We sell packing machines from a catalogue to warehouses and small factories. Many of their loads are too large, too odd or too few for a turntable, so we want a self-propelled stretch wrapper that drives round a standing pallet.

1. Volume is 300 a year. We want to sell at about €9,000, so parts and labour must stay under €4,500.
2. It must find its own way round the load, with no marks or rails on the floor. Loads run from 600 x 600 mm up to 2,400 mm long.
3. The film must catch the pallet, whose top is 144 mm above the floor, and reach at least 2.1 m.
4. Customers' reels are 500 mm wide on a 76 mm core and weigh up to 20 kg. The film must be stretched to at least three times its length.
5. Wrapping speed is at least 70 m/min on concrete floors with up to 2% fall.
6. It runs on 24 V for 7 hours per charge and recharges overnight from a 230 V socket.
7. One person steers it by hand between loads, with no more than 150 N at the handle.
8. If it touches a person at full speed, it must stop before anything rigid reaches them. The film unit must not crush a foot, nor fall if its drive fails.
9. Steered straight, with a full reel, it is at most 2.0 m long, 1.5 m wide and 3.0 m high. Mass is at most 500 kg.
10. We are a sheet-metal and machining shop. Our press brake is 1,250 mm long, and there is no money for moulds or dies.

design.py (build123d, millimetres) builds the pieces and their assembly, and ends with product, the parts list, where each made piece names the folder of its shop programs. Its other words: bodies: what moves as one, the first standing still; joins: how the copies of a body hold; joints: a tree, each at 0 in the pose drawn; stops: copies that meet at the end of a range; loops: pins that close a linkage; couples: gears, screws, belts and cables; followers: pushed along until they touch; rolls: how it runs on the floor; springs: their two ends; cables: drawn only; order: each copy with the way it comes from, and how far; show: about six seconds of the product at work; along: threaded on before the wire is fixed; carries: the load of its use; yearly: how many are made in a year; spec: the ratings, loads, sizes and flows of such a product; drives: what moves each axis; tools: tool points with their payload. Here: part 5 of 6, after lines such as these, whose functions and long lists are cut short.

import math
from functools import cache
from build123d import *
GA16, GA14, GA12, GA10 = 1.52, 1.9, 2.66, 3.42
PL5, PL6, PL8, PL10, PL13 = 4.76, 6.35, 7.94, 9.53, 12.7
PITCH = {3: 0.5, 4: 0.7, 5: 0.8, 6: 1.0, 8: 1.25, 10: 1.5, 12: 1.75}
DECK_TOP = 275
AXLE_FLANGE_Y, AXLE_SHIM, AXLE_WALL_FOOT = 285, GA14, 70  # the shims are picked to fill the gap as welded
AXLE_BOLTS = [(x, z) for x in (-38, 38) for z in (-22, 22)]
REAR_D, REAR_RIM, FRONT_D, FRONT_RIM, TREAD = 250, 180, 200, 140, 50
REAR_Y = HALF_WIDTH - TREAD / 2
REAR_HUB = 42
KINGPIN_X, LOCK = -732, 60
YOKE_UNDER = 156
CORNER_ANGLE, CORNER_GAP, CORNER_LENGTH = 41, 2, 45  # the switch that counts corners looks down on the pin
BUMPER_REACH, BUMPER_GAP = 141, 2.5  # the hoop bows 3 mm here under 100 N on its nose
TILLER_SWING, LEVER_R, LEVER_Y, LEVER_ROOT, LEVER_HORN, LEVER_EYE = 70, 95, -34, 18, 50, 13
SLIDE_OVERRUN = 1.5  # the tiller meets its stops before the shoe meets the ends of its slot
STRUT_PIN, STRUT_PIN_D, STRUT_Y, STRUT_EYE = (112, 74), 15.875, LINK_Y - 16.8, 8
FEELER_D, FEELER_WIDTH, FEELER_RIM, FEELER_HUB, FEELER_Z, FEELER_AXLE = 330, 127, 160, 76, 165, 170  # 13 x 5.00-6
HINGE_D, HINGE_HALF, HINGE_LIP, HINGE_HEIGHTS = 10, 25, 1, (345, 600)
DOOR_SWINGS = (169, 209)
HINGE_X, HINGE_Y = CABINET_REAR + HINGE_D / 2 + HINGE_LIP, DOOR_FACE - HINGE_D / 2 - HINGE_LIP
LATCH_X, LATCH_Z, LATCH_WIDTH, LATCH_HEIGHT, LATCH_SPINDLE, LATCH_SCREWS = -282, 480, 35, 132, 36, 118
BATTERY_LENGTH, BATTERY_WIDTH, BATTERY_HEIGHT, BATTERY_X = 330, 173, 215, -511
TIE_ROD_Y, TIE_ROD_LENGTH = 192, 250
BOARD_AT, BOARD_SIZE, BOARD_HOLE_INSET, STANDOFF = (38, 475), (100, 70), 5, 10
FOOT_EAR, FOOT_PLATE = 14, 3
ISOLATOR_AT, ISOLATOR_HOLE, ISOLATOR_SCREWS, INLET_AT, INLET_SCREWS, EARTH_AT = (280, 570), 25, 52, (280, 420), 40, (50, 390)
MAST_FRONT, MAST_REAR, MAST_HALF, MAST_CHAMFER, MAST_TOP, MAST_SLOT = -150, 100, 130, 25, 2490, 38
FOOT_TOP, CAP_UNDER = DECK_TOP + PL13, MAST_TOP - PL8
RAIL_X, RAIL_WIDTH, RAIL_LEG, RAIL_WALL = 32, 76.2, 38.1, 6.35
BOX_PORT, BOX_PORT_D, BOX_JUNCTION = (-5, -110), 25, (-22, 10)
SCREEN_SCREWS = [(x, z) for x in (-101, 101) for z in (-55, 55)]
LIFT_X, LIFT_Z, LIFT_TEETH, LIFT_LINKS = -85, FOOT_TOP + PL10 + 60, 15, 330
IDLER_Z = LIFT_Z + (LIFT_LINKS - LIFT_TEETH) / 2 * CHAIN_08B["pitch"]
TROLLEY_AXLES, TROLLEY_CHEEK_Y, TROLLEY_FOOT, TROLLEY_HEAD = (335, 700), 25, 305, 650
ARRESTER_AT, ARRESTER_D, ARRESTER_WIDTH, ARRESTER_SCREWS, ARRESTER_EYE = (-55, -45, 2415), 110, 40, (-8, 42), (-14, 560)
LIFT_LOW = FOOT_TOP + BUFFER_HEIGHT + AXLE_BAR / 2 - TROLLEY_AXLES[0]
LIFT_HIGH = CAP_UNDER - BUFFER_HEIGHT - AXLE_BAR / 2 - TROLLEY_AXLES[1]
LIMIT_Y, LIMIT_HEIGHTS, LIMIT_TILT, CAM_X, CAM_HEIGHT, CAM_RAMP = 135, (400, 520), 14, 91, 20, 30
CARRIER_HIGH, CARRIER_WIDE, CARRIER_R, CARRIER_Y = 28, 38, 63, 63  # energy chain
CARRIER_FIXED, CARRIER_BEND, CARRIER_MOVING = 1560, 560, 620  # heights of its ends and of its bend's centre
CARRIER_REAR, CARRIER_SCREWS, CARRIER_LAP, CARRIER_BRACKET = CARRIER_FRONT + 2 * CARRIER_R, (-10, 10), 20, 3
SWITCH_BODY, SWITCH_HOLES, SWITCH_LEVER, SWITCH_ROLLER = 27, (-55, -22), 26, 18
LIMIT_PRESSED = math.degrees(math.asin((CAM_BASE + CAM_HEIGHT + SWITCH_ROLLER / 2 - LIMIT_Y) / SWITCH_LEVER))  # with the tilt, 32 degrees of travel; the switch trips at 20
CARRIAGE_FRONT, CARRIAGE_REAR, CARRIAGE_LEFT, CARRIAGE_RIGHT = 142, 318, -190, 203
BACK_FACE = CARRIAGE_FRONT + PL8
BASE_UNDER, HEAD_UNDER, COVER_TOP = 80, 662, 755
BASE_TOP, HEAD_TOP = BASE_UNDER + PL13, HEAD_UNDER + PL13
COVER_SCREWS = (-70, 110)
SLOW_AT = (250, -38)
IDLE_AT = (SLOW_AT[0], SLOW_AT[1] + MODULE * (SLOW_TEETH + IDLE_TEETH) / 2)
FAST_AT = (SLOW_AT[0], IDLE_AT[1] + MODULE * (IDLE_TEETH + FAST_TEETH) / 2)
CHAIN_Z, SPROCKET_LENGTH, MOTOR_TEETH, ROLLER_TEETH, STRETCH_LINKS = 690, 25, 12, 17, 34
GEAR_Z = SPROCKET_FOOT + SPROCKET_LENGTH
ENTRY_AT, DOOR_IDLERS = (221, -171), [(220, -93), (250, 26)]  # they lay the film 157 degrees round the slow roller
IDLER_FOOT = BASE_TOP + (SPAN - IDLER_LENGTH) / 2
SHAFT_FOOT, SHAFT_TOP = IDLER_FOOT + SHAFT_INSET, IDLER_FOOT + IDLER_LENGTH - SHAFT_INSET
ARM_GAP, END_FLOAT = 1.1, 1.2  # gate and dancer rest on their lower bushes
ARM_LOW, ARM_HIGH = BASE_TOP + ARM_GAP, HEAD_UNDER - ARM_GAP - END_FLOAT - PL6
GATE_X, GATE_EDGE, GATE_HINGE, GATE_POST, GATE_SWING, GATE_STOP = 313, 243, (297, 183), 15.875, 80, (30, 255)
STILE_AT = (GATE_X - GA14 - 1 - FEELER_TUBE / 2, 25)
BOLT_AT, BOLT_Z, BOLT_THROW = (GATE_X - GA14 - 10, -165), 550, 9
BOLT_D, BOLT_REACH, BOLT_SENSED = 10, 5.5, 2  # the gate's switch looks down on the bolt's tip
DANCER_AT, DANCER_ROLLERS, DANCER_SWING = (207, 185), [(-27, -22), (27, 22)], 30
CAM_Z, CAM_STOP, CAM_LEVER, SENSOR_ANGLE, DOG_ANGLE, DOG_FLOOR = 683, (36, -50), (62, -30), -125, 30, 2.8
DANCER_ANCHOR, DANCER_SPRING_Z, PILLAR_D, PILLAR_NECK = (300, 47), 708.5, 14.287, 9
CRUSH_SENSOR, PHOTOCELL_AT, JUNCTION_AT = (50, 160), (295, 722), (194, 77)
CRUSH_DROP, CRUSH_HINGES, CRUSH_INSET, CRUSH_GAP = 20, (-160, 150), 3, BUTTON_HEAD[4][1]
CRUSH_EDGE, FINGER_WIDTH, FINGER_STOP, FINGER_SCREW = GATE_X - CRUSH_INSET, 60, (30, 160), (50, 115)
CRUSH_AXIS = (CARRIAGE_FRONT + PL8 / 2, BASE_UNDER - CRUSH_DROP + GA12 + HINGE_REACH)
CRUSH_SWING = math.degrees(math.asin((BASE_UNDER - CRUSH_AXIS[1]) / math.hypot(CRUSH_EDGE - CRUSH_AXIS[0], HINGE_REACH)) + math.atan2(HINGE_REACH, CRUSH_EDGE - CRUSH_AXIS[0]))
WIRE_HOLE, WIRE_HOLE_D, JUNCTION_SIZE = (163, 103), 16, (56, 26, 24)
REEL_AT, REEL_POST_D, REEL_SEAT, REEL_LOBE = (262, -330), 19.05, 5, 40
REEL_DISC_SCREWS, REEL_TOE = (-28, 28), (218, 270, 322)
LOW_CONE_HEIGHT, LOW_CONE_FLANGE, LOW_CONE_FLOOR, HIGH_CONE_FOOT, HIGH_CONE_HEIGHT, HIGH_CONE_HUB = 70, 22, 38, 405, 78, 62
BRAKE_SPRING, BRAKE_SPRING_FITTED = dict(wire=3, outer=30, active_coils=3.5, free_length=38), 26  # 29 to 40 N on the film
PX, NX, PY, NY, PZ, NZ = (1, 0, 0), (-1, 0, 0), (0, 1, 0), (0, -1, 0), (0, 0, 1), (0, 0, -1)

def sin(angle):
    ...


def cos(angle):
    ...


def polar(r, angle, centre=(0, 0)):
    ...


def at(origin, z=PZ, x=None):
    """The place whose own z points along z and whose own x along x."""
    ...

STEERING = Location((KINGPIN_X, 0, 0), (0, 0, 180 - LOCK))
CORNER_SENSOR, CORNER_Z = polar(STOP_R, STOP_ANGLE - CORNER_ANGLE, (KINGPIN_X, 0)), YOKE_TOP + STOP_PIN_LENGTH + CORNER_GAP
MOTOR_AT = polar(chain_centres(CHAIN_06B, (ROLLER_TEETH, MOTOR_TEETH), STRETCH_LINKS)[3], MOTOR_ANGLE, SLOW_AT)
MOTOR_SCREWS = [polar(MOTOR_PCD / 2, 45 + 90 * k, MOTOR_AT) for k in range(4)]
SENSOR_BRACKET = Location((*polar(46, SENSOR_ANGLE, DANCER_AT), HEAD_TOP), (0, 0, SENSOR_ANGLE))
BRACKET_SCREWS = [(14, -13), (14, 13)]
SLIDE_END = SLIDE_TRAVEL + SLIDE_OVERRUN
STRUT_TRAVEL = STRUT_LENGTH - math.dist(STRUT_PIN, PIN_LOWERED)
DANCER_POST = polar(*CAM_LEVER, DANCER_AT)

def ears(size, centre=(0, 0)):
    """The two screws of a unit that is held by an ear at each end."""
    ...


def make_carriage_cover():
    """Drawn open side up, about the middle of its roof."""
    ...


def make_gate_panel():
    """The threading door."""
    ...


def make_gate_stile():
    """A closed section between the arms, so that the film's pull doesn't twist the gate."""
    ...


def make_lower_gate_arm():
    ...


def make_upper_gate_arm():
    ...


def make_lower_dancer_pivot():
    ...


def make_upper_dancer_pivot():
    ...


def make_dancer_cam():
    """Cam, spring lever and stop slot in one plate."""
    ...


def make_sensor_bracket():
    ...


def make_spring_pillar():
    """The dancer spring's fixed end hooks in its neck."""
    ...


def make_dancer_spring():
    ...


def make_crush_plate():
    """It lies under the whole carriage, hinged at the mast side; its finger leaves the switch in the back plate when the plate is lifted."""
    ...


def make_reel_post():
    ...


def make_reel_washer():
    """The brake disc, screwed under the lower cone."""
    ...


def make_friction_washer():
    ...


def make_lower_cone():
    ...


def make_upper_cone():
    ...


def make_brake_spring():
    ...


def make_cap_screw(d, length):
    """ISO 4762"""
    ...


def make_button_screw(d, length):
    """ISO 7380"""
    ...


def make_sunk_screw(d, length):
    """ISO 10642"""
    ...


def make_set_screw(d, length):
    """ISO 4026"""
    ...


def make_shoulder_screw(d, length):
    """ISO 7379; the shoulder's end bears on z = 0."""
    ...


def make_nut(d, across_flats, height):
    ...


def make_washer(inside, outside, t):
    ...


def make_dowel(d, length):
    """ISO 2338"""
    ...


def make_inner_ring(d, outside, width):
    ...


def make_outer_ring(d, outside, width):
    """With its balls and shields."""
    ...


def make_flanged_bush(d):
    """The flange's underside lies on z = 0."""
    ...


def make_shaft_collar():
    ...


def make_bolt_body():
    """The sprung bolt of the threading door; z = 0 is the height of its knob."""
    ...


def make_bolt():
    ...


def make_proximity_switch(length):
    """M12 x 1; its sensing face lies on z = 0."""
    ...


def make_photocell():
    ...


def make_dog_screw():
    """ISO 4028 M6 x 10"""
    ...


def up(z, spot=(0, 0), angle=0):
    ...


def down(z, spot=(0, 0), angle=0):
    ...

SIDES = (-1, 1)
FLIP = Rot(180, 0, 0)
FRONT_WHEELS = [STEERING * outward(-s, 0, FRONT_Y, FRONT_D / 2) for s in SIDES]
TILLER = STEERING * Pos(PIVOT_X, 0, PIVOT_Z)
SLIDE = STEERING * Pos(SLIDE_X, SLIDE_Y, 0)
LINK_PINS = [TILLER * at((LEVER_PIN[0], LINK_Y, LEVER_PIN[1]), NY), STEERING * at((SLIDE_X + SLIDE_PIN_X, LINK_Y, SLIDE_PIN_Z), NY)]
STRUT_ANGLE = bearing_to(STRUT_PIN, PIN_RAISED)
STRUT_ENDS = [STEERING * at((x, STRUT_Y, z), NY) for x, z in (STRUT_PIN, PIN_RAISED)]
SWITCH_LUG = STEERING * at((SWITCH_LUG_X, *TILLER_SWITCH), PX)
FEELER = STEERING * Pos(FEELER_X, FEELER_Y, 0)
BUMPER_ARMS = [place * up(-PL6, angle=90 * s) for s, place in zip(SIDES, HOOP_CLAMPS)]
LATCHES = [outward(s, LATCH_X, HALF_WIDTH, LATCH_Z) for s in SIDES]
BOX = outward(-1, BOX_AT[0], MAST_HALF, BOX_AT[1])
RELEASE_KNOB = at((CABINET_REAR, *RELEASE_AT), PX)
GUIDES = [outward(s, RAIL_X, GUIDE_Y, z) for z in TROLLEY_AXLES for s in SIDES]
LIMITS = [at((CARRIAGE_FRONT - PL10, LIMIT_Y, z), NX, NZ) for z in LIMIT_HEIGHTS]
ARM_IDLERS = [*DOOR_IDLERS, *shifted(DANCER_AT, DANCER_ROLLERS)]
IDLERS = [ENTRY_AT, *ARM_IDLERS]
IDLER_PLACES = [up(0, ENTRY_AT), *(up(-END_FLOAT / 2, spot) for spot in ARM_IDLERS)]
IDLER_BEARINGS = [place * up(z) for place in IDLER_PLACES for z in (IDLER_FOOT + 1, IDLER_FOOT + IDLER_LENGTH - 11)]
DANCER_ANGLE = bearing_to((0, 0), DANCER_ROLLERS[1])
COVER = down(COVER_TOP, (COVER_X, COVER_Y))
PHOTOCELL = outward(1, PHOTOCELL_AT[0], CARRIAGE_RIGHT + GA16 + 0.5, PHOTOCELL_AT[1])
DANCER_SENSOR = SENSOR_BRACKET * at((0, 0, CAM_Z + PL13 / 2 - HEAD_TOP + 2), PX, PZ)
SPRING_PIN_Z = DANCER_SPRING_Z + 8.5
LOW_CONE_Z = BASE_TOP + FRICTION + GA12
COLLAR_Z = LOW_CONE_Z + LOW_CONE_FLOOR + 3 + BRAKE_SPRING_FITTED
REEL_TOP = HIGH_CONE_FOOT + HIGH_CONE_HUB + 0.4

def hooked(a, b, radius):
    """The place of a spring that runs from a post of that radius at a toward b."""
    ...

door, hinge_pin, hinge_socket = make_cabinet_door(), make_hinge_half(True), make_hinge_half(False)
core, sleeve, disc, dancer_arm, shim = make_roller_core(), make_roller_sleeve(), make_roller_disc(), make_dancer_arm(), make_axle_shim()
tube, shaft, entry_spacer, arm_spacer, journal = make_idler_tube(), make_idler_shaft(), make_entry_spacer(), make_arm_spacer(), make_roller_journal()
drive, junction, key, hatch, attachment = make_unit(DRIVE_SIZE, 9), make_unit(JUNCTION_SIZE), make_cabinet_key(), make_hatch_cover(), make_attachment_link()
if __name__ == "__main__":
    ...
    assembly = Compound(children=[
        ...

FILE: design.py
        *[place * up(SHAFT_FOOT) * shaft for place in IDLER_PLACES],  # Idler shaft
        *[up(z, ENTRY_AT) * entry_spacer for z in (BASE_TOP, SHAFT_TOP)],  # Entry spacer
        *[place(z, ENTRY_AT) * make_sunk_screw(6, 45) for place, z in ((down, BASE_UNDER), (up, HEAD_TOP))],  # Entry screw
        *[up(z, spot) * arm_spacer for spot in ARM_IDLERS for z in (ARM_LOW + PL6, SHAFT_TOP - END_FLOAT / 2)],  # Arm spacer
        *[place * up(IDLER_FOOT) * tube for place in IDLER_PLACES],  # Idler tube
        *[place * make_inner_ring(12, 32, 10) for place in IDLER_BEARINGS],  # Idler inner ring
        *[place * make_outer_ring(12, 32, 10) for place in IDLER_BEARINGS],  # Idler outer ring
        *[place(z, spot) * make_sunk_screw(6, 30) for spot in ARM_IDLERS for place, z in ((down, ARM_LOW), (up, ARM_HIGH + PL6))],  # Arm screw
        Location() * make_gate_panel(),  # Gate panel-1
        up(ARM_LOW + PL6, STILE_AT) * make_gate_stile(),  # Gate stile-1
        up(ARM_LOW) * make_lower_gate_arm(),  # Lower gate arm-1
        up(ARM_HIGH) * make_upper_gate_arm(),  # Upper gate arm-1
        *[place(z, GATE_HINGE) * make_flanged_bush(16) for place, z in ((down, ARM_LOW), (up, ARM_HIGH + PL6))],  # Gate bush
        up(BASE_UNDER, polar(*GATE_STOP, GATE_HINGE)) * make_dowel(8, 20),  # Gate stop-1
        up(BOLT_Z, BOLT_AT) * make_bolt_body(),  # Bolt body-1
        up(BOLT_Z, BOLT_AT) * make_bolt(),  # Gate bolt-1
        *[at((GATE_X, BOLT_AT[1], BOLT_Z + z), PX) * make_button_screw(4, 6) for z in (-32, 75)],  # Bolt screw
        *[place(z, DANCER_AT, DANCER_ANGLE) * dancer_arm for place, z in ((down, ARM_LOW + PL6), (up, ARM_HIGH))],  # Dancer arm
        down(ARM_LOW, DANCER_AT) * make_lower_dancer_pivot(),  # Lower dancer pivot-1
        up(ARM_HIGH + PL6, DANCER_AT, DOG_ANGLE) * make_upper_dancer_pivot(),  # Upper dancer pivot-1
        *[place(z, DANCER_AT) * make_flanged_bush(12) for place, z in ((up, BASE_TOP), (down, HEAD_UNDER))],  # Small bush
        up(CAM_Z, DANCER_AT) * make_dancer_cam(),  # Dancer cam-1
        up(CAM_Z + PL13 / 2, DANCER_AT, DOG_ANGLE) * at((DOG_FLOOR + 10, 0, 0), PX) * make_dog_screw(),  # Dog screw-1
        up(HEAD_UNDER + 2, polar(*CAM_STOP, DANCER_AT)) * make_dowel(8, 30),  # Dancer stop-1
        up(SPRING_PIN_Z, DANCER_POST) * make_cap_screw(5, 30),  # Short spring pin-1
        up(HEAD_TOP, DANCER_ANCHOR) * make_spring_pillar(),  # Spring pillar-1
        up(CAM_Z + PL13, DANCER_POST) * make_nut(5, 8, 4.7),  # Nut M5-1
        hooked((*DANCER_POST, DANCER_SPRING_Z), (*DANCER_ANCHOR, DANCER_SPRING_Z), 2.5) * make_dancer_spring(),  # Dancer spring-1
        SENSOR_BRACKET * make_sensor_bracket(),  # Sensor bracket-1
        *[SENSOR_BRACKET * Pos(x, y, GA12) * make_cap_screw(4, 8) for x, y in BRACKET_SCREWS],  # Unit screw
        DANCER_SENSOR * up(-24) * make_proximity_switch(50),  # Dancer sensor-1
        up(HEAD_UNDER + BOLT_REACH + BOLT_SENSED, BOLT_AT) * make_proximity_switch(45),  # Safety switch-1
        at((CARRIAGE_FRONT, *CRUSH_SENSOR), PX) * make_proximity_switch(45),  # Safety switch-2
        *[place * make_nut(12, 18, 6) for place in (DANCER_SENSOR * FLIP, up(HEAD_TOP, BOLT_AT), at((BACK_FACE, *CRUSH_SENSOR), PX), DANCER_SENSOR * up(GA12))],  # Sensor nut
        *[STEERING * place * down(0, (BUMPER_REACH, 0)) * make_nut(12, 18, 6) for place in BUMPER_ARMS],  # Sensor nut
        *[place * FLIP * make_nut(12, 18, 6) for place in (SWITCH_LUG, RELEASE_KNOB * up(-GA14))],  # Sensor nut
        up(HEAD_TOP, JUNCTION_AT) * junction,  # Junction block-1
        *[up(HEAD_TOP + FOOT_PLATE, spot) * make_cap_screw(4, 8) for spot in ears(JUNCTION_SIZE, JUNCTION_AT)],  # Unit screw
        BOX * Pos(*BOX_JUNCTION, GA16) * junction,  # Junction block-2
        *[BOX * Pos(x, y, GA16 + FOOT_PLATE) * make_cap_screw(4, 10) for x, y in ears(JUNCTION_SIZE, BOX_JUNCTION)],  # Junction screw
        COVER * make_carriage_cover(),  # Carriage cover-1
        *[at((CARRIAGE_REAR + GA16, y, HEAD_UNDER + PL13 / 2), PX) * make_button_screw(5, 8) for y in COVER_SCREWS],  # Cover screw
        PHOTOCELL * make_photocell(),  # Photocell-1

        PHOTOCELL * down(-GA16) * make_nut(18, 24, 4),  # Photocell nut-1
        up(BASE_UNDER - CRUSH_DROP) * make_crush_plate(),  # Crush plate-1
        *[at((CRUSH_AXIS[0], y, CRUSH_AXIS[1]), PY, PZ) * hinge_pin for y in CRUSH_HINGES],  # Hinge pin
        *[at((CRUSH_AXIS[0], y, CRUSH_AXIS[1]), PY, NZ) * hinge_socket for y in CRUSH_HINGES],  # Hinge socket
        at((CARRIAGE_FRONT, *FINGER_SCREW), NX) * make_shoulder_screw(8, 16),  # Crush screw-1
        at((CARRIAGE_FRONT, *FINGER_STOP), NX) * make_button_screw(4, 6),  # Finger stop-1
        up(BASE_TOP - REEL_SEAT, REEL_AT) * make_reel_post(),  # Reel post-1
        up(LOW_CONE_Z - GA12, REEL_AT) * make_reel_washer(),  # Reel washer-1
        *[down(LOW_CONE_Z - GA12, (REEL_AT[0] + x, REEL_AT[1])) * make_sunk_screw(4, 12) for x in REEL_DISC_SCREWS],  # Disc screw
        down(BASE_UNDER, REEL_AT) * make_sunk_screw(10, 25),  # Reel bolt-1
        up(BASE_TOP, REEL_AT) * make_friction_washer(),  # Friction washer-1
        up(LOW_CONE_Z, REEL_AT) * make_lower_cone(),  # Lower cone-1
        up(LOW_CONE_Z + LOW_CONE_FLOOR, REEL_AT) * make_washer(19.2, 32, 3),  # Thrust washer-1
        up(COLLAR_Z - BRAKE_SPRING_FITTED, REEL_AT) * make_brake_spring(),  # Brake spring-1
        up(COLLAR_Z, REEL_AT) * make_shaft_collar(),  # Brake collar-1
        up(COLLAR_Z + 7, REEL_AT) * at((REEL_POST_D / 2 + 6, 0, 0), PX) * make_set_screw(6, 6),  # Set screw M6x6-2
        up(HIGH_CONE_FOOT, REEL_AT) * make_upper_cone(),  # Upper cone-1
        up(REEL_TOP, REEL_AT) * make_washer(8.4, 24, 2),  # Cone washer-1
        up(REEL_TOP + 2, REEL_AT) * make_button_screw(8, 12),  # Cone screw-1
    ])


# ---------------------------------------------------------------- the product

GREY, YELLOW, ZINC, BLACK, STEEL = "#54565b paint", "#f7b524 paint", "zinc steel", "black plastic", "steel"
S235, S355, DC01, C45, FREE, ACETAL = "mild steel S235", "structural steel S355", "steel DC01", "steel C45", "free-cutting steel 11SMnPb30", "acetal (POM)"


def made(material, finish, *names):
    return {name: {"folder": name.lower().replace(" ", "_"), "material": material, "finish": finish} for name in names}


def standard(size, *names, finish=ZINC):
    return {name: {"bought": size, "finish": finish} for name in names}


def unit(what, material, finish, grams, *threads):
    return {"bought": what, "material": material, "finish": finish, "grams": grams, **({"threads": list(threads)} if threads else {})}


def springy(*description):
    return {**unit(*description), "flexible": True}


def thread(male, d, start, way, length, pitch=None):
    return {"male": male, "d": d, "pitch": pitch or PITCH[d], "from": list(start), "to": [a + b * length for a, b in zip(start, way)]}


def n(name, *numbers):
    """The names of copies: n("Tab", 2) is Tab-2, n("Tab", 3, 6) is Tab-3 to Tab-6."""
    return [f"{name}-{k}" for k in range(numbers[0], numbers[-1] + 1)]


def one(*names):
    return [f"{name}-1" for name in names]


def spot(place, *point):
    return [round(v, 3) for v in (place * Pos(*point)).position]


def heading(place, *way):
    return [round(b - a, 5) for a, b in zip(place.position, (place * Pos(*way)).position)]


TRANSAXLE = "DC gear motor 24 V 500 W as a transaxle, 36:1, with differential and spring brake, for an axle load of 600 kg"
LIFT_DRIVE = "worm gearbox 050, 80:1, with DC motor 24 V 340 W, spring brake and encoder"
STRETCH_DRIVE = "planetary gearbox 22:1 with DC motor 24 V 280 W, 136 rpm"
REAR_WHEEL, FRONT_WHEEL = "drive wheel 250 x 50, polyurethane on aluminium, bore 20 keyed", "wheel 200 x 50, polyurethane on aluminium, ball bearings, bore 20"
FEELER_WHEEL = "pneumatic wheel 13 x 5.00-6, ball bearings, bore 20"
TAPER = "taper roller bearing 30205, 25 x 52 x 16.25"
LIMIT = "limit switch with roller lever, 1 NC 1 NO, 24 V 5 A"
LATCH, HINGE = "swing handle cabinet latch with lock", "weld-on bullet hinge 10 x 50"
BEACON, SCREEN = "signal tower 60 mm, red lamp with buzzer, 24 V 3 W", "touch screen 7 inch, 24 V 7 W"
BUTTON, LAMP, SELECTOR = "industrial push button 22 mm, momentary", "pilot lamp 22 mm, LED 24 V", "selector switch 22 mm, 3 positions, the third with spring return"
STOP = "latching emergency stop, 22 mm barrel, 40 mm mushroom, 2 NC"
IDLER_SPROCKET, SPRUNG_BOLT = "idler sprocket 08B-1, 15 teeth, on a ball bearing, bore 17", "sprung door bolt 10 mm"
GAS_SPRING = "gas spring 8/18, 800 N, 305 long, stroke 100, damped, with eyes 12 x 8"
GAUGE, CELL = "battery gauge 24 V, 52 mm", "diffuse photocell M18, 24 V, range 1 m"
BARREL = thread(True, 22, (0, 0, 0), NZ, 14, 1.5)
BLOCK = thread(False, 22, (0, 0, 0), NZ, 14.5, 1.5)
SHOULDER = thread(True, 6, (0, 0, 0), NZ, 11)

pieces = {
    **made(S235, GREY, "Deck", "Lower deck", "Skirt", "Nose band", "Pocket wall", "Bulkhead", "Axle wall", "Tail plate", "Spring anchor", "Tab",
           "Yoke plate", "Yoke cheek", "Yoke tail", "Stop pin", "Tiller stop", "Guard wall", "Guard plate", "Tiller stem", "Tiller crank", "Tiller grip", "Tiller sleeve", "Tiller lever",
           "Lever boss", "Switch lug", "Feeler arm", "Feeler bush", "Feeler clamp", "Mast foot", "Lower left shell", "Lower right shell", "Upper left shell", "Upper right shell", "Left rail",
           "Right rail", "Limit cam", "Mast cap", "Cable lug", "Trolley cheek", "Trolley face", "Chain anchor", "Slot guard"),
    **made(S355, GREY, "Kingpin boss", "Kingpin", "Front axle", "Trolley axle", "Strut pin"),
    **made(DC01, GREY, "Battery tray", "Left cabinet shell", "Right cabinet shell", "Left cabinet wall", "Right cabinet wall", "Cabinet door", "Valley cover", "Window frame", "Hatch cover"),
    **made(DC01, YELLOW, "Hood wall", "Hood top", "Scoop cheek", "Control box", "Carriage cover", "Gate panel", "Crush plate"),
    **made(S235, YELLOW, "Back plate", "Base plate", "Head plate", "Corner post", "Lower gate arm", "Upper gate arm", "Gate stile"),
    **made(DC01, ZINC, "Battery clamp", "Sensor bracket", "Axle shim"),
    **made(S235, ZINC, "Hoop clamp", "Bumper arm", "Slide link", "Slide block", "Idler hanger", "Dancer arm", "Lower dancer pivot", "Upper dancer pivot", "Dancer cam", "Reel washer", "Roller core", "Motor plate"),
    **made(C45, ZINC, "Tiller pin", "Feeler axle", "Idler stud", "Gear stud", "Idler shaft", "Hinge post", "Slow shaft", "Fast shaft", "Roller journal", "Roller disc"),
    **made(FREE, ZINC, "Spring post", "Entry spacer", "Arm spacer", "Link spacer", "Spring pillar"),
    **made(C45, "chrome", "Reel post"),
    **made("alloy steel 42CrMo4", "blackened steel", "Slow gear", "Idle gear", "Fast gear"),
    **made("spring steel", "#1c1d1c paint", "Bumper hoop"),
    **made("spring steel", STEEL, "Steering spring", "Dancer spring", "Brake spring"),
    **made("stainless steel 304", "stainless steel", "Switch plate", "Control face"),
    **made("phosphor bronze", "bronze", "Slide shoe"),
    **made("aluminium 6061-T6", "aluminium", "Idler tube"),
    **made("TPU", "#7a2a1c plastic", "Roller sleeve"),
    **made(ACETAL, BLACK, "Guide roller", "Guide pad", "Lower cone", "Upper cone"),
    **made("cork", "cork", "Friction washer"),
    **made("acrylic", "#26282c plastic", "Window pane"),
    **made("FR4", "green plastic", "Relay board"),
    **made(S235, GREY, "Buffer lug"),

    **standard("ISO4762 M3x6", "Screw M3"), **standard("ISO4762 M4x8", "Latch screw", "Unit screw", "Feed fuse screw"), **standard("ISO4762 M4x10", "Junction screw"),
    **standard("ISO4762 M3x8", "Inlet screw"), **standard("ISO7380 M5x8", "Earth screw"), **standard("ISO7380 M5x10", "Slot guard screw", finish="blackened steel"),
    **standard("ISO4762 M4x35", "Limit switch screw"), **standard("ISO4762 M5x20", "Motor screw"), **standard("ISO4762 M5x30", "Short spring pin"),
    **standard("ISO4762 M6x12", "Cabinet screw"), **standard("ISO4762 M4x20", "Anchor screw"), **standard("ISO10511 M4", "Anchor nut"),
    **standard("ISO4762 M6x35", "Shoe screw"), **standard("ISO4762 M8x20", "Carriage screw", "Motor plate screw", "Arrester screw"), **standard("ISO4762 M8x25", "Axle screw"),
    **standard("ISO4762 M8x45", "Feeler screw"), **standard("ISO4762 M10x110", "Post screw"), **standard("ISO4762 M10x16", "Guard screw"),
    **standard("ISO4762 M10x20", "Stud screw"), **standard("ISO4762 M10x25", "Mast screw"),
    **standard("ISO7380 M4x6", "Pull screw", "Bolt screw", "Finger stop"), **standard("ISO7380 M4x12", "Window screw"), **standard("ISO7380 M8x12", "Cone screw"),
    **standard("ISO7380 M5x8", "Cover screw", "Hood screw", "Isolator screw", "Hatch screw", "Carrier screw", finish="blackened steel"), **standard("ISO7380 M6x8", "Rail screw", finish="blackened steel"),
    **standard("ISO7380 M6x12", "Hoop screw", finish="blackened steel"), **standard("ISO4762 M4x16", "Mast cap screw", finish="blackened steel"),
    **standard("ISO10642 M6x20", "Edge screw"), **standard("ISO10642 M6x25", "Plate screw"), **standard("ISO10642 M6x30", "Arm screw"),
    **standard("ISO10642 M6x45", "Entry screw"), **standard("ISO10642 M8x25", "Gearbox screw"),
    **standard("ISO4017 M8x20", "Wheel bolt"), **standard("ISO4017 M8x90", "Tension bolt"),
    **standard("ISO10642 M10x25", "Reel bolt", "Gear stud screw"), **standard("ISO10642 M4x12", "Disc screw"),
    **standard("ISO4026 M6x6", "Set screw M6x6"), **standard("ISO4026 M6x10", "Set screw M6x10"),
    **standard("ISO4032 M5", "Nut M5"), **standard("ISO4032 M8", "Nut M8"), **standard("ISO4035 M12x1", "Sensor nut"),
    **standard("CLINCH M3", "Small clinch nut"), **standard("CLINCH M4", "Clinch nut"), **standard("CLINCH M5", "Large clinch nut"),
    **standard("ROD M8x250", "Tie rod"),
    **standard("ISO2338 8x16", "Carriage dowel"), **standard("ISO2338 8x20", "Gate stop"), **standard("ISO2338 8x30", "Dancer stop"),
    **standard("BEARING 6201", "Idler inner ring", "Idler outer ring", "Gear inner ring", "Gear outer ring", finish=STEEL), **standard("BEARING 6003", "Roller inner ring", "Roller outer ring", finish=STEEL),
    **standard("BEARING 6203", "Guide inner ring", "Guide outer ring", finish=STEEL),
    "Link screw": unit("shoulder screw 8 x 10, M6, ISO 7379, 12.9", STEEL, "blackened steel", 11, SHOULDER),
    "Strut screw": unit("shoulder screw 12 x 25, M10, ISO 7379, 12.9", STEEL, "blackened steel", 46, thread(True, 10, (0, 0, 0), NZ, 16)),
    "Crush screw": unit("shoulder screw 8 x 16, M6, ISO 7379, 12.9", STEEL, "blackened steel", 13, SHOULDER),
    "Dog screw": unit("dog-point set screw M6 x 10, ISO 4028", STEEL, "blackened steel", 1.4, thread(True, 6, (0, 0, 0), NZ, 6.3)),
    "Bore circlip": springy("bore circlip DIN 472 40 x 1.75", "spring steel", "blackened steel", 4.7),
    "Wheel washer": unit("shaft end washer 9 x 44 x 3", STEEL, "blackened steel", 34),
    "Cone washer": unit("large washer ISO 7093 8.4 x 24 x 2", STEEL, ZINC, 6),
    "Thrust washer": unit("thrust washer for a 3/4 inch shaft, 19.2 x 32 x 3", "sintered bronze", "bronze", 11),
    "Small circlip": springy("shaft circlip DIN 471 12 x 1", "spring steel", "blackened steel", 0.5),
    "Gear circlip": springy("shaft circlip DIN 471 15 x 1", "spring steel", "blackened steel", 0.7),
    "Bearing circlip": springy("shaft circlip DIN 471 17 x 1", "spring steel", "blackened steel", 0.8),
    "Wheel circlip": springy("shaft circlip DIN 471 20 x 1.2", "spring steel", "blackened steel", 1.3),
    "Wheel key": unit("parallel key DIN6885 A 6 x 6 x 28", C45, STEEL, 7.5),
    "Lift key": unit("parallel key DIN6885 A 8 x 7 x 20", C45, STEEL, 8),
    "Sprocket key": unit("parallel key DIN6885 A 5 x 5 x 20", C45, STEEL, 3.7),
    "Gear key": unit("parallel key DIN6885 A 5 x 5 x 12", C45, STEEL, 2.1),
    "Slow gear key": unit("parallel key DIN6885 A 5 x 5 x 28", C45, STEEL, 5.3),
    "Small bush": unit("flanged plain bush 12 x 14 x 12, flange 20, plastic", "filled pa6 with solid lubricant", "dark grey plastic", 1),
    "Gate bush": unit("flanged plain bush 16 x 18 x 12, flange 24, plastic", "filled pa6 with solid lubricant", "dark grey plastic", 1.3),
    "Taper cup": unit(TAPER, "bearing steel 100Cr6", "ground steel", 50),
    "Taper cone": unit(TAPER, "bearing steel 100Cr6 ring and rollers, pressed steel cage", "ground steel", 100),
    "Lock nut": unit("self-locking bearing nut KM5, M25 x 1.5", STEEL, ZINC, 28, thread(False, 25, (0, 0, 0), PZ, 7, 1.5)),
    "Dust cap": springy("push-on dust cap 62 with cable hole", "LDPE", BLACK, 11),
    "Brake collar": unit("set collar for a 3/4 inch shaft, 31 x 14", STEEL, "blackened steel", 50, thread(False, 6, (15.5, 0, 7), NX, 6)),
    "Star knob": unit("star knob 50 with screw M10 x 25", "PA6", BLACK, 45, thread(True, 10, (0, 0, 0), PZ, 25)),
    "Buffer": unit("rubber buffer 30 x 30 with stud M8 x 10", "rubber NR", "black rubber", 35, thread(True, 8, (0, 0, 0), NZ, 10)),
    "Steering buffer": unit("polyurethane buffer 40 x 40, 90 Shore A, with stud M8 x 10", "polyurethane", "black rubber", 80, thread(True, 8, (0, 0, 0), NZ, 10)),
    "Standoff": unit("hexagon standoff M3 x 10, male and female", "brass", "brass", 2, thread(True, 3, (0, 0, 0), NZ, 6), thread(False, 3, (0, 0, STANDOFF), NZ, 7)),
    "Energy chain": unit("energy chain 28 x 38, bend radius 63, 1260 long, with its fixed end", "PA6-GF30", BLACK, 620,
                         *(thread(False, 5, (MAST_FRONT + GA14, CARRIER_Y + y, CARRIER_FIXED - CARRIER_LAP), PX, 6) for y in CARRIER_SCREWS)),
    "Carrier bracket": unit("end bracket for an energy chain 28 x 38", "PA6-GF30", BLACK, 14),
    "Load arrester": unit("inertia-reel load arrester, 140 kg, with 2.5 m of wire and a hook", "aluminium", "aluminium", 1300,
                          *(thread(False, 8, (x, 0, CAP_UNDER - ARRESTER_AT[2]), NZ, 15) for x in ARRESTER_SCREWS)),
    "Brake release knob": unit("locking pull knob M12 with Bowden cable", STEEL, BLACK, 90, thread(True, 12, (0, 0, 0), NZ, 20, 1)),
    "Wall grommet": unit("rubber grommet for a 40 mm hole", "rubber EPDM", "black rubber", 5),
    "Box grommet": unit("rubber grommet for a 25 mm hole", "rubber EPDM", "black rubber", 2.5),
    "Tiller grommet": unit("rubber grommet for a 13 mm hole", "rubber EPDM", "black rubber", 1.2),
    "Cable bush": unit("push-in cable bush for a 24 mm hole", "PA6", BLACK, 2), "Head bush": unit("push-in cable bush for a 16 mm hole", "PA6", BLACK, 1.5),

    "Transaxle": unit(TRANSAXLE, "aluminium", "dark grey paint", 14000, *(thread(False, 8, (x, s * AXLE_FLANGE_Y, z), (0, -s, 0), 14) for s in SIDES for x, z in AXLE_BOLTS)),
    "Half shaft": unit(TRANSAXLE, STEEL, STEEL, 600, thread(False, 8, (0, 0, 1 - TREAD / 2 + REAR_HUB), NZ, 22)),
    "Rear wheel centre": unit(REAR_WHEEL, "aluminium", "aluminium", 1900),
    "Rear tyre": unit(REAR_WHEEL, "polyurethane", "black rubber", 1350),
    "Front wheel centre": unit(FRONT_WHEEL, "aluminium", "aluminium", 1300),
    "Front tyre": unit(FRONT_WHEEL, "polyurethane", "black rubber", 900),
    "Feeler rim": unit(FEELER_WHEEL, STEEL, ZINC, 1200),
    "Feeler tyre": unit(FEELER_WHEEL, "rubber NR", "black rubber", 1900),
    "Lift gearmotor": unit(LIFT_DRIVE, "aluminium", "#3d5f8f paint", 8400),
    "Lift shaft": unit(LIFT_DRIVE, STEEL, STEEL, 450),
    "Lift sprocket": unit("sprocket 08B-1, 15 teeth, bore 25, keyway 8", C45, STEEL, 303, thread(False, 6, (0, 22.5, 14), NY, 10)),
    "Idler sprocket": unit(IDLER_SPROCKET, C45, STEEL, 150),
    "Idler sprocket ring": unit(IDLER_SPROCKET, "bearing steel 100Cr6", STEEL, 23),
    "Lift chain": unit("roller chain 08B-1, simplex, 330 pitches", STEEL, STEEL, 2900),
    "Attachment link": unit("plate of a straight attachment link M2 for roller chain 08B-1, ISO 606", STEEL, STEEL, 7),
    "Stretch gearmotor": unit(STRETCH_DRIVE, STEEL, "black paint", 3600, *(thread(False, 5, (x - MOTOR_AT[0], y - MOTOR_AT[1], 0), NZ, 12) for x, y in MOTOR_SCREWS)),
    "Stretch motor shaft": unit(STRETCH_DRIVE, STEEL, STEEL, 120),
    "Roller sprocket": unit("sprocket 06B-1, 17 teeth, bore 17, keyway 5", C45, STEEL, 190, thread(False, 6, (0, 18.5, SPROCKET_LENGTH / 2), NY, 10)),
    "Motor sprocket": unit("sprocket 06B-1, 12 teeth, bore 14, keyway 5", C45, STEEL, 85, thread(False, 6, (0, 13, SPROCKET_LENGTH / 2), NY, 6)),
    "Stretch chain": unit("roller chain 06B-1, simplex, 34 pitches", STEEL, STEEL, 133),

    "Flush pull": unit("recessed pull handle 120 x 40", "stainless steel 304", "stainless steel", 60),
    "Gas spring tube": unit(GAS_SPRING, STEEL, "black paint", 170), "Gas spring rod": unit(GAS_SPRING, STEEL, "chrome", 90),
    "Hinge pin": unit(HINGE, "mild steel", GREY, 18), "Hinge socket": unit(HINGE, "mild steel", GREY, 12),
    "Latch body": unit(LATCH, "zinc", "black paint", 170, *(thread(False, 4, (0, s * LATCH_SCREWS / 2, 0), PZ, 6.2) for s in SIDES)),
    "Latch handle": unit(LATCH, "zinc", "black paint", 80), "Latch tongue": unit(LATCH, STEEL, ZINC, 20), "Latch lock": unit(LATCH, "zinc", "chrome", 15),
    "Bolt body": unit(SPRUNG_BOLT, "zinc", ZINC, 140, *(thread(False, 4, (10, 0, z), NX, 4.7) for z in (-32, 75))), "Gate bolt": unit(SPRUNG_BOLT, STEEL, "chrome", 80),
    "Key ring": unit("wire key ring 43", "spring steel", "chrome", 2), "Cabinet key": unit("key of the cabinet latch", "brass", "chrome", 8),
    "Key tag": unit("key tag", "ABS", "#a8683a plastic", 6),

    "Battery": unit("lead-acid battery 12 V 110 Ah, sealed, deep cycle", "ABS", BLACK, 33000),
    "Charger": unit("battery charger 230 V to 24 V 15 A, earthed and fused, with a contact that inhibits driving", "aluminium", "aluminium", 1600),
    "Mains inlet": unit("appliance inlet IEC 60320 C14, 250 V 10 A", "PA6", BLACK, 12),
    "Main fuse": unit("bolt-in fuse 100 A with holder", "PA6", BLACK, 90), "Feed fuse": unit("bolt-in fuse 60 A with holder", "PA6", BLACK, 90),
    "Main contactor": unit("DC contactor 24 V 100 A, with mirror contact", "PA6", BLACK, 430),
    "Traction controller": unit("DC traction controller 24 V, 30 A, 75 A peak, with brake output and inhibit input", "aluminium", "black paint", 620),
    "Motor drive": unit("reversing DC motor drive 24 V 25 A, with brake output and enable inputs", "aluminium", "aluminium", 420),
    "DIN rail": unit("DIN rail 35 x 7.5 x 320", STEEL, ZINC, 110),
    "PLC": unit("PLC 24 V, 24 inputs with a fast counter, 16 outputs, analogue in and out", "PC-ABS", "light grey plastic", 480),
    "Terminal row": unit("row of fused rail terminals 24 V 76 A", "PA6", "grey plastic", 260),
    "Safety relay": unit("two-channel safety relay 24 V, 3 force-guided contacts, monitored reset", "PA6", "yellow plastic", 190),
    "Junction block": unit("terminal block, 12 ways, 24 V 25 A", "PA6", "grey plastic", 45),
    "Isolator": unit("battery isolator switch 24 V 100 A", "PA6", "red plastic", 130, *(thread(False, 5, (s * ISOLATOR_SCREWS / 2, 0, 0), NZ, 7) for s in SIDES)),
    "Control fuse": unit("blade fuse 5 A with holder", "PA6", BLACK, 20), "Charge fuse": unit("blade fuse 20 A with holder", "PA6", BLACK, 20),
    "Earth washer": unit("toothed lock washer DIN 6798 A 5.3", "spring steel", ZINC, 0.3),
    "Earth lug": unit("crimp ring terminal M5 for the earth wire", "copper", "tin", 1.5),
    "Bumper switch": unit("safety proximity switch M12, 24 V, steel face, two contacts, closed from 0.5 to 4 mm", "stainless steel 304", "stainless steel", 30, thread(True, 12, (0, 0, 0), PZ, 41, 1)),
    "Limit switch": unit(LIMIT, "zinc", BLACK, 110), "Switch lever": unit(LIMIT, STEEL, ZINC, 25),
    "Corner sensor": unit("inductive proximity switch M12, 24 V, short, range 4 mm", "brass", "chrome", 26, thread(True, 12, (0, 0, 0), PZ, CORNER_LENGTH - 4, 1)),
    "Tiller switch": unit("inductive proximity switch M12, 24 V, short", "brass", "chrome", 26, thread(True, 12, (0, 0, 0), PZ, 41, 1)),
    "Dancer sensor": unit("analogue inductive sensor M12, 24 V, 0 to 10 V, range 6 mm", "brass", "chrome", 28, thread(True, 12, (0, 0, 0), PZ, 46, 1)),
    "Safety switch": unit("safety proximity switch M12, 24 V, two contacts, closed within 4 mm", "brass", "chrome", 26, thread(True, 12, (0, 0, 0), PZ, 41, 1)),
    "Photocell": unit(CELL, "PBT", BLACK, 30, thread(True, 18, (0, 0, 0), NZ, 41, 1)), "Photocell nut": unit(CELL, "PBT", BLACK, 2, thread(False, 18, (0, 0, 0), PZ, 4, 1)),
    "Tiller button": unit("push button 12 mm, momentary, 24 V", "brass", "dark grey plastic", 8, thread(True, 12, (0, 0, 0), NZ, 20, 1)),
    "Beacon base": unit(BEACON, "ABS", BLACK, 80, thread(True, 20, (0, 0, 0), NZ, 14, 1.5)), "Beacon lens": unit(BEACON, "PC", "#d8283c plastic", 45),
    "Beacon top": unit(BEACON, "ABS", "#2c2d36 plastic", 45),
    "Touch screen": unit(SCREEN, "PC-ABS", "#66666a plastic", 560, *(thread(False, 3, (x, y, 0), PZ, 5.5) for x, y in SCREEN_SCREWS)),
    "Screen glass": unit(SCREEN, "glass", "white plastic", 32),
    "Battery gauge": unit(GAUGE, "ABS", BLACK, 45, thread(True, 45, (0, 0, 0), NZ, 32, 1.5)), "Gauge nut": unit(GAUGE, "ABS", BLACK, 4, thread(False, 45, (0, 0, 0), PZ, 6, 1.5)),
    "Lamp barrel": unit(LAMP, "PA6", "#d9c23a plastic", 12, BARREL), "Lamp lens": unit(LAMP, "PC", "#f2e04a plastic", 3),
    "Button barrel": unit(BUTTON, "PA6", "aluminium", 12, BARREL), "Reset button": unit(BUTTON, "PC", "#2f62a8 plastic", 3),
    "Stop button": unit(BUTTON, "PC", "#d03a3a plastic", 3), "Start button": unit(BUTTON, "PC", "#3f9668 plastic", 3),
    "Selector barrel": unit(SELECTOR, "PA6", BLACK, 12, BARREL), "Selector knob": unit(SELECTOR, "PA6", BLACK, 4),
    "Emergency stop barrel": unit(STOP, "PA6", BLACK, 14, BARREL), "Emergency stop head": unit(STOP, "PA6", "#d8302f plastic", 14),
    "Contact block": unit("contact block with mounting ring for 22 mm panel devices, 24 V 10 A", "PA6", "grey plastic", 24, BLOCK),
}
pieces["Deck"]["threads"] = [thread(False, 12, (*CORNER_SENSOR, 0), PZ, PL10, 1), *(thread(False, 8, (BATTERY_X, s * TIE_ROD_Y, 0), PZ, PL10) for s in SIDES)]

CHASSIS = [*one("Deck", "Lower deck", "Nose band", "Bulkhead", "Tail plate", "Kingpin boss", "Spring anchor", "Buffer lug", "Battery tray"), *n("Skirt", 1, 2), *n("Pocket wall", 1, 2), *n("Axle wall", 1, 2)]
ROLL_NAMES = ("entry idler", "first gate idler", "second gate idler", "first dancer idler", "second dancer idler")


def idler_rings(k):
    return n("Idler inner ring", 2 * k - 1, 2 * k)


bodies = {
    "frame": CHASSIS,
    **{f"{side} wheel": [f"{name}-{k}" for name in ("Half shaft", "Wheel key", "Rear wheel centre", "Rear tyre", "Wheel washer", "Wheel bolt")] for k, side in ((1, "left"), (2, "right"))},
    "steering": [*one("Yoke plate", "Yoke tail", "Kingpin", "Front axle", "Stop pin", "Tiller stop", "Lock nut", "Guard wall", "Guard plate", "Bumper hoop", "Tiller pin", "Feeler arm",
                      "Feeler clamp", "Star knob", "Feeler axle", "Strut pin", "Switch lug", "Tiller switch"), *n("Small circlip", 1, 2), *n("Yoke cheek", 1, 2), *n("Taper cone", 1, 2), *n("Wheel circlip", 1, 3), *n("Guard screw", 1, 2), *n("Hoop clamp", 1, 2),
                 *n("Hoop screw", 1, 8), *n("Bumper arm", 1, 2), *n("Bumper switch", 1, 2), *n("Sensor nut", 6, 8), *n("Feeler screw", 1, 3), *n("Feeler bush", 1, 3)],
    **{f"{side} front wheel": [f"Front wheel centre-{k}", f"Front tyre-{k}"] for k, side in ((1, "left"), (2, "right"))},
    "tiller": [*one("Tiller stem", "Tiller crank", "Switch plate", "Tiller sleeve", "Tiller lever", "Lever boss", "Link spacer", "Strut screw", "Tiller grommet"), *n("Tiller grip", 1, 2), *n("Tiller button", 1, 2), *n("Small bush", 1, 2)],
    "link": one("Slide link"), "strut": one("Gas spring tube"), "strut rod": one("Gas spring rod"),
    "slide": one("Slide shoe", "Slide block", "Spring post", "Post screw", "Shoe screw", "Link screw"),
    "feeler wheel": one("Feeler rim", "Feeler tyre"),
    **{f"{side} door": [*n("Cabinet door", k), *n("Hinge socket", 2 * k - 1, 2 * k), *n("Latch body", k), *n("Latch lock", k), *n("Latch screw", 2 * k - 1, 2 * k)] for k, side in ((1, "left"), (2, "right"))},
    **{f"{side} latch": [*n("Latch handle", k), *n("Latch tongue", k)] for k, side in ((1, "left"), (2, "right"))},
    "lift shaft": one("Lift shaft", "Lift key", "Lift sprocket", "Set screw M6x10"),
    "lift idler": one("Idler sprocket"),
    "carriage": [*one("Trolley face", "Chain anchor", "Cable lug", "Carrier bracket", "Back plate", "Base plate", "Head plate", "Head bush", "Corner post", "Hinge post", "Stretch gearmotor", "Gear stud", "Idler shaft",
                      "Gate stop", "Dancer stop", "Spring pillar", "Gear stud screw", "Gear inner ring", "Crush screw", "Finger stop", "Sensor bracket", "Dancer sensor", "Junction block", "Carriage cover", "Photocell", "Photocell nut", "Reel post",
                      "Reel bolt", "Friction washer", "Thrust washer", "Brake spring", "Brake collar", "Cone washer", "Cone screw", "Dancer spring", "Stretch chain"),
                 *n("Trolley axle", 1, 2), *n("Trolley cheek", 1, 2), *n("Attachment link", 1, 4), *n("Anchor screw", 1, 4), *n("Anchor nut", 1, 4), *n("Guide inner ring", 1, 4), *n("Bearing circlip", 2, 5), *n("Guide pad", 1, 4),
                 *n("Limit switch", 1, 2), *n("Hinge pin", 5, 6), *n("Limit switch screw", 1, 4), *n("Plate screw", 1, 5), *n("Entry spacer", 1, 2), *n("Entry screw", 1, 2), *n("Edge screw", 1, 6), *n("Carriage dowel", 1, 2), *n("Carriage screw", 1, 4),
                 *n("Roller outer ring", 1, 4), *n("Motor screw", 1, 4), "Small circlip-3", *idler_rings(1), *n("Small bush", 3, 4), *n("Unit screw", 19, 22),
                 *n("Safety switch", 1, 2), *n("Sensor nut", 2, 5), *n("Cover screw", 17, 18), *n("Carrier screw", 3, 4), "Set screw M6x6-2"],
    **{f"guide roller {k}": [f"Guide roller-{k}", f"Guide outer ring-{k}", f"Bore circlip-{k}"] for k in range(1, 5)},
    "lower limit": n("Switch lever", 1), "upper limit": n("Switch lever", 2),
    "slow roller": [*one("Slow shaft", "Roller journal", "Roller core", "Roller sleeve", "Sprocket key", "Roller sprocket", "Slow gear key", "Slow gear"), "Bearing circlip-6", *n("Roller disc", 1, 2),
                    "Roller inner ring-1", "Roller inner ring-3", "Set screw M6x10-2"],
    "fast roller": [*one("Fast shaft", "Fast gear", "Gear key", "Gear circlip"), "Roller journal-2", "Roller core-2", "Roller sleeve-2", *n("Roller disc", 3, 4), "Roller inner ring-2", "Roller inner ring-4"],
    "idle gear": one("Idle gear", "Gear outer ring"),
    "stretch motor": [*one("Stretch motor shaft", "Motor sprocket", "Set screw M6x6"), "Sprocket key-2"],
    "gate": [*one("Gate panel", "Gate stile", "Lower gate arm", "Upper gate arm", "Bolt body"), *n("Gate bush", 1, 2), *n("Bolt screw", 1, 2), *n("Idler shaft", 2, 3), *n("Arm spacer", 1, 4), *n("Arm screw", 1, 4), *idler_rings(2), *idler_rings(3)],
    "gate bolt": one("Gate bolt"),
    "dancer": [*one("Lower dancer pivot", "Upper dancer pivot", "Dancer cam", "Short spring pin", "Nut M5"), *n("Dancer arm", 1, 2), *n("Idler shaft", 4, 5), *n("Arm spacer", 5, 8), *n("Arm screw", 5, 8),
               *idler_rings(4), *idler_rings(5), "Dog screw-1"],
    **{name: [f"Idler tube-{k}", *n("Idler outer ring", 2 * k - 1, 2 * k)] for k, name in enumerate(ROLL_NAMES, 1)},
    "film spindle": [*one("Lower cone", "Reel washer"), *n("Disc screw", 1, 2)], "upper cone": one("Upper cone"), "crush plate": ["Crush plate-1", *n("Hinge socket", 5, 6)],
}


RIGHT_WALL_NUTS = [*n("Clinch nut", 11, 18), *n("Clinch nut", 22, 23), "Large clinch nut-5"]
SHELL_NUTS = {"Lower left shell": (["Large clinch nut-1", "Large clinch nut-3"], n("Large clinch nut", 8, 9)), "Lower right shell": ([], n("Large clinch nut", 6, 7)),  # in the side, in the front
              "Upper left shell": ([*n("Clinch nut", 19, 21), "Large clinch nut-2", "Large clinch nut-4"], n("Large clinch nut", 12, 13)), "Upper right shell": ([], n("Large clinch nut", 10, 11))}


def joined(how, host, *others):
    return [[other, host, how] for other in others]


joins = [
    # MIG welds of the chassis, yoke, guard, tiller, feeler, mast, trolley and cabinets
    *joined("weld", "Deck-1", *one("Nose band", "Tail plate", "Kingpin boss", "Spring anchor", "Buffer lug", "Battery tray"), *n("Skirt", 1, 2), *n("Pocket wall", 1, 2), *n("Axle wall", 1, 2), *n("Tab", 1, 2), "Tab-17"),
    *joined("weld", "Lower deck-1", *one("Nose band", "Bulkhead", "Spring anchor", "Buffer lug"), *n("Skirt", 1, 2), *n("Pocket wall", 1, 2), *n("Axle wall", 1, 2)),
    *joined("weld", "Bulkhead-1", *n("Skirt", 1, 2), *n("Axle wall", 1, 2)), *joined("weld", "Tail plate-1", *n("Axle wall", 1, 2)),
    *joined("weld", "Yoke plate-1", *n("Yoke cheek", 1, 2), *one("Kingpin", "Stop pin", "Switch lug")), ["Strut pin-1", "Yoke cheek-2", "weld"],
    *joined("weld", "Front axle-1", *n("Yoke cheek", 1, 2)), *joined("weld", "Yoke tail-1", *n("Yoke cheek", 1, 2)), *joined("weld", "Tiller stop-1", *n("Yoke cheek", 1, 2)),
    *joined("weld", "Guard plate-1", "Guard wall-1"), *[[f"Bumper arm-{k}", f"Hoop clamp-{k}", "weld"] for k in (1, 2)],
    *joined("weld", "Feeler arm-1", "Feeler clamp-1", *n("Feeler bush", 1, 3)),
    *joined("weld", "Tiller stem-1", *one("Tiller crank", "Tiller sleeve", "Tiller lever")), *joined("weld", "Tiller lever-1", "Lever boss-1"),
    *joined("weld", "Tiller crank-1", *n("Tiller grip", 1, 2), "Switch plate-1"),
    *joined("weld", "Mast foot-1", *one("Lower left shell", "Lower right shell", "Left rail", "Right rail"), "Tab-18"),
    *joined("weld", "Lower left shell-1", *one("Lower right shell", "Upper left shell")), ["Limit cam-1", "Lower right shell-1", "weld"],
    *joined("weld", "Upper right shell-1", *one("Lower right shell", "Upper left shell"), "Limit cam-2"), *joined("weld", "Mast cap-1", *n("Tab", 9, 12), "Tab-19"),
    *[[f"Trolley axle-{a}", f"Trolley cheek-{c}", "weld"] for a in (1, 2) for c in (1, 2)], *joined("weld", "Trolley face-1", *n("Trolley cheek", 1, 2)), ["Chain anchor-1", "Trolley axle-1", "weld"],
    ["Cable lug-1", "Trolley cheek-2", "weld"],
    *joined("weld", "Left cabinet wall-1", "Left cabinet shell-1", *n("Tab", 3, 4)), *joined("weld", "Left cabinet shell-1", "Tab-7", *n("Hinge pin", 1, 2)),
    *joined("weld", "Right cabinet wall-1", "Right cabinet shell-1", *n("Tab", 5, 6)), *joined("weld", "Right cabinet shell-1", "Tab-8", *n("Hinge pin", 3, 4)),
    *joined("weld", "Cabinet door-1", *n("Hinge socket", 1, 2)), *joined("weld", "Cabinet door-2", *n("Hinge socket", 3, 4)),
    *joined("weld", "Gate stile-1", *one("Lower gate arm", "Upper gate arm")), *joined("weld", "Back plate-1", *n("Hinge pin", 5, 6)), *joined("weld", "Crush plate-1", *n("Hinge socket", 5, 6)),
    # TIG welds in thin sheet, ground flush where they show
    *joined("weld", "Hood top-1", "Hood wall-1", *n("Scoop cheek", 1, 2)), *joined("weld", "Control box-1", *n("Tab", 13, 16)),
    *joined("weld", "Gate panel-1", *one("Lower gate arm", "Upper gate arm")), ["Lower dancer pivot-1", "Dancer arm-1", "weld"], ["Upper dancer pivot-1", "Dancer arm-2", "weld"],
    *joined("press", "Kingpin boss-1", *n("Taper cup", 1, 2), "Dust cap-1"), *joined("press", "Kingpin-1", *n("Taper cone", 1, 2)), ["Cable bush-1", "Deck-1", "press"], ["Head bush-1", "Head plate-1", "press"],
    *joined("press", "Tiller sleeve-1", *n("Small bush", 1, 2)), *joined("press", "Hood wall-1", *n("Clinch nut", 1, 4)),
    *joined("press", "Left cabinet wall-1", *n("Clinch nut", 5, 10), *n("Small clinch nut", 1, 4)), *joined("press", "Right cabinet wall-1", *RIGHT_WALL_NUTS),
    *joined("press", "Right cabinet shell-1", *n("Small clinch nut", 5, 6)), *([nut, f"{shell}-1", "press"] for shell, nuts in SHELL_NUTS.items() for nut in nuts[0] + nuts[1]),
    *[[f"Guide outer ring-{k}", f"Guide roller-{k}", "press"] for k in range(1, 5)],
    *[[f"{name}-{k}", f"Trolley axle-{(k + 1) // 2}", "press"] for name in ("Guide inner ring", "Guide pad") for k in range(1, 5)],
    ["Idler sprocket ring-1", "Idler stud-1", "press"], ["Gear outer ring-1", "Idle gear-1", "press"], ["Gear inner ring-1", "Gear stud-1", "press"],
    *joined("press", "Base plate-1", *n("Roller outer ring", 1, 2), "Small bush-3", "Gate stop-1"), *joined("press", "Head plate-1", "Small bush-4", "Dancer stop-1"),
    *(join for k, shaft in enumerate(one("Slow shaft", "Fast shaft"), 1) for join in (
        *joined("press", shaft, f"Roller inner ring-{k + 2}", f"Roller disc-{2 * k}"), *joined("press", f"Roller journal-{k}", f"Roller inner ring-{k}", f"Roller disc-{2 * k - 1}"),
        *joined("press", f"Roller core-{k}", *n("Roller disc", 2 * k - 1, 2 * k)))),
    *joined("press", "Back plate-1", *n("Carriage dowel", 1, 2)), ["Gate bush-1", "Lower gate arm-1", "press"], ["Gate bush-2", "Upper gate arm-1", "press"],
    *[[f"Idler outer ring-{k}", f"Idler tube-{(k + 1) // 2}", "press"] for k in range(1, 11)],
    *[[f"Idler inner ring-{k}", f"Idler shaft-{(k + 1) // 2}", "press"] for k in range(1, 11)],
    *[[f"Roller sleeve-{k}", f"Roller core-{k}", "glue"] for k in (1, 2)], ["Friction washer-1", "Base plate-1", "glue"],
    *joined("rests", "Battery tray-1", *n("Battery", 1, 2)),  # under the clamp bar, with room to swell
    *joined("snap", "DIN rail-1", *one("PLC", "Safety relay", "Terminal row")),
    *joined("linked", "Key ring-1", *n("Cabinet key", 1, 2), "Key tag-1"), ["Key ring-1", "Emergency stop head-1", "rests"],  # the ring hangs on the stop's neck
]

AHEAD, LEFTWARD = heading(STEERING, 1, 0, 0), heading(STEERING, 0, 1, 0)
ASTERN, RIGHTWARD = heading(STEERING, -1, 0, 0), heading(STEERING, 0, -1, 0)


def hinge(name, on, where, axis, **more):
    return {"name": name, "type": "hinge", "on": on, "moves": name, "at": list(where), "axis": list(axis), **more}


def slide(name, on, where, axis, low, high, **more):
    return {**hinge(name, on, where, axis, range=[low, high], **more), "type": "slide"}

joints = [
    *(hinge(f"{side} wheel", "frame", (0, s * REAR_Y, REAR_D / 2), NY) for s, side in zip(SIDES, ("left", "right"))),
    hinge("steering", "frame", (KINGPIN_X, 0, DECK_TOP), PZ, range=[0, 2 * LOCK]),
    *(hinge(f"{side} front wheel", "steering", spot(place), LEFTWARD) for place, side in zip(FRONT_WHEELS, ("left", "right"))),
    hinge("tiller", "steering", spot(TILLER), LEFTWARD, range=[0, TILLER_SWING], holds_by="hand"),
    hinge("link", "tiller", spot(LINK_PINS[0], 0, 0, 5), LEFTWARD),
    hinge("strut", "steering", spot(STRUT_ENDS[0], 0, 0, STRUT_EYE / 2), LEFTWARD),
    slide("strut rod", "strut", spot(STRUT_ENDS[1], 0, 0, STRUT_EYE / 2), heading(STRUT_ENDS[1], -cos(STRUT_ANGLE), -sin(STRUT_ANGLE), 0), 0, STRUT_TRAVEL),
    slide("slide", "steering", spot(SLIDE, 0, 0, YOKE_UNDER), ASTERN, -SLIDE_OVERRUN, SLIDE_END),
    hinge("feeler wheel", "steering", spot(FEELER, 0, 0, FEELER_Z), PZ),
    *(hinge(f"{side} door", "frame", (HINGE_X, s * HINGE_Y, HINGE_HEIGHTS[0]), (0, 0, -s), range=[0, swing], after={f"{side} latch": 90, "steering": LOCK}, holds_by="hand")
      for s, side, swing in zip(SIDES, ("left", "right"), DOOR_SWINGS)),
    *(hinge(f"{side} latch", f"{side} door", spot(place, 0, LATCH_SPINDLE), NY, range=[0, 90], holds_by=[f"Latch handle-{k}", f"Latch body-{k}"]) for k, place, side in zip((1, 2), LATCHES, ("left", "right"))),
    {**slide("lift", "frame", (RAIL_X, 0, TROLLEY_AXLES[0]), PZ, LIFT_LOW, LIFT_HIGH), "moves": "carriage"},
    hinge("lift shaft", "frame", (LIFT_X, 0, LIFT_Z), NY), hinge("lift idler", "frame", (LIFT_X, 0, IDLER_Z), NY),
    *(hinge(f"guide roller {k}", "carriage", spot(place, 0, 0, 6), PY) for k, place in enumerate(GUIDES, 1)),
    *(hinge(f"{end} limit", "carriage", spot(place, 0, 0, SWITCH_BODY), PX, range=swing)
      for place, end, swing in zip(LIMITS, ("lower", "upper"), ([-LIMIT_TILT - LIMIT_PRESSED, 5], [0, LIMIT_TILT + LIMIT_PRESSED + 5]))),
    hinge("slow roller", "carriage", (*SLOW_AT, HEAD_UNDER), PZ), hinge("fast roller", "carriage", (*FAST_AT, HEAD_UNDER), PZ),
    hinge("idle gear", "carriage", (*IDLE_AT, GEAR_Z), PZ), hinge("stretch motor", "carriage", (*MOTOR_AT, HEAD_UNDER), PZ),
    hinge("gate", "carriage", (*GATE_HINGE, ARM_LOW), PZ, range=[0, GATE_SWING], after={"gate bolt": BOLT_THROW}, holds_by="hand"),
    slide("gate bolt", "gate", (*BOLT_AT, BOLT_Z), NZ, 0, BOLT_THROW, holds_by=["Gate bolt-1", "Bolt body-1"]),
    hinge("dancer", "carriage", (*DANCER_AT, HEAD_UNDER), PZ, range=[0, DANCER_SWING]),
    *(hinge(name, on, (*where, IDLER_FOOT), PZ) for name, on, where in zip(ROLL_NAMES, ("carriage", "gate", "gate", "dancer", "dancer"), IDLERS)),
    hinge("film spindle", "carriage", (*REEL_AT, LOW_CONE_Z), PZ, holds_by=["Reel washer-1", "Friction washer-1"]), hinge("upper cone", "carriage", (*REEL_AT, HIGH_CONE_FOOT), PZ),
    hinge("crush plate", "carriage", (CRUSH_AXIS[0], CRUSH_HINGES[0], CRUSH_AXIS[1]), NY, range=[0, CRUSH_SWING], holds_by="load"),
]

stops = [{"joint": joint, "at": value, "between": list(pair)} for joint, value, *pair in (
    ("steering", 0, "Stop pin-1", "Steering buffer-1"), ("steering", 2 * LOCK, "Stop pin-1", "Lower deck-1"),
    ("tiller", 0, "Tiller stem-1", "Yoke plate-1"), ("tiller", TILLER_SWING, "Tiller lever-1", "Tiller stop-1"), ("slide", SLIDE_END, "Slide shoe-1", "Yoke plate-1"),
    ("lift", LIFT_LOW, "Trolley axle-1", "Buffer-1"), ("lift", LIFT_HIGH, "Trolley axle-2", "Buffer-3"),
    ("gate", 0, "Lower gate arm-1", "Gate stop-1"), ("gate", GATE_SWING, "Lower gate arm-1", "Gate stop-1"),
    ("gate bolt", 0, "Gate bolt-1", "Bolt body-1"), ("gate bolt", BOLT_THROW, "Gate bolt-1", "Bolt body-1"),
    ("dancer", 0, "Dancer cam-1", "Dancer stop-1"), ("dancer", DANCER_SWING, "Dancer cam-1", "Dancer stop-1"),
    ("crush plate", 0, "Crush plate-1", "Finger stop-1"), ("crush plate", CRUSH_SWING, "Crush plate-1", "Base plate-1"),
    ("left door", 0, "Cabinet door-1", "Left cabinet shell-1"), ("right door", 0, "Cabinet door-2", "Right cabinet shell-1"))]
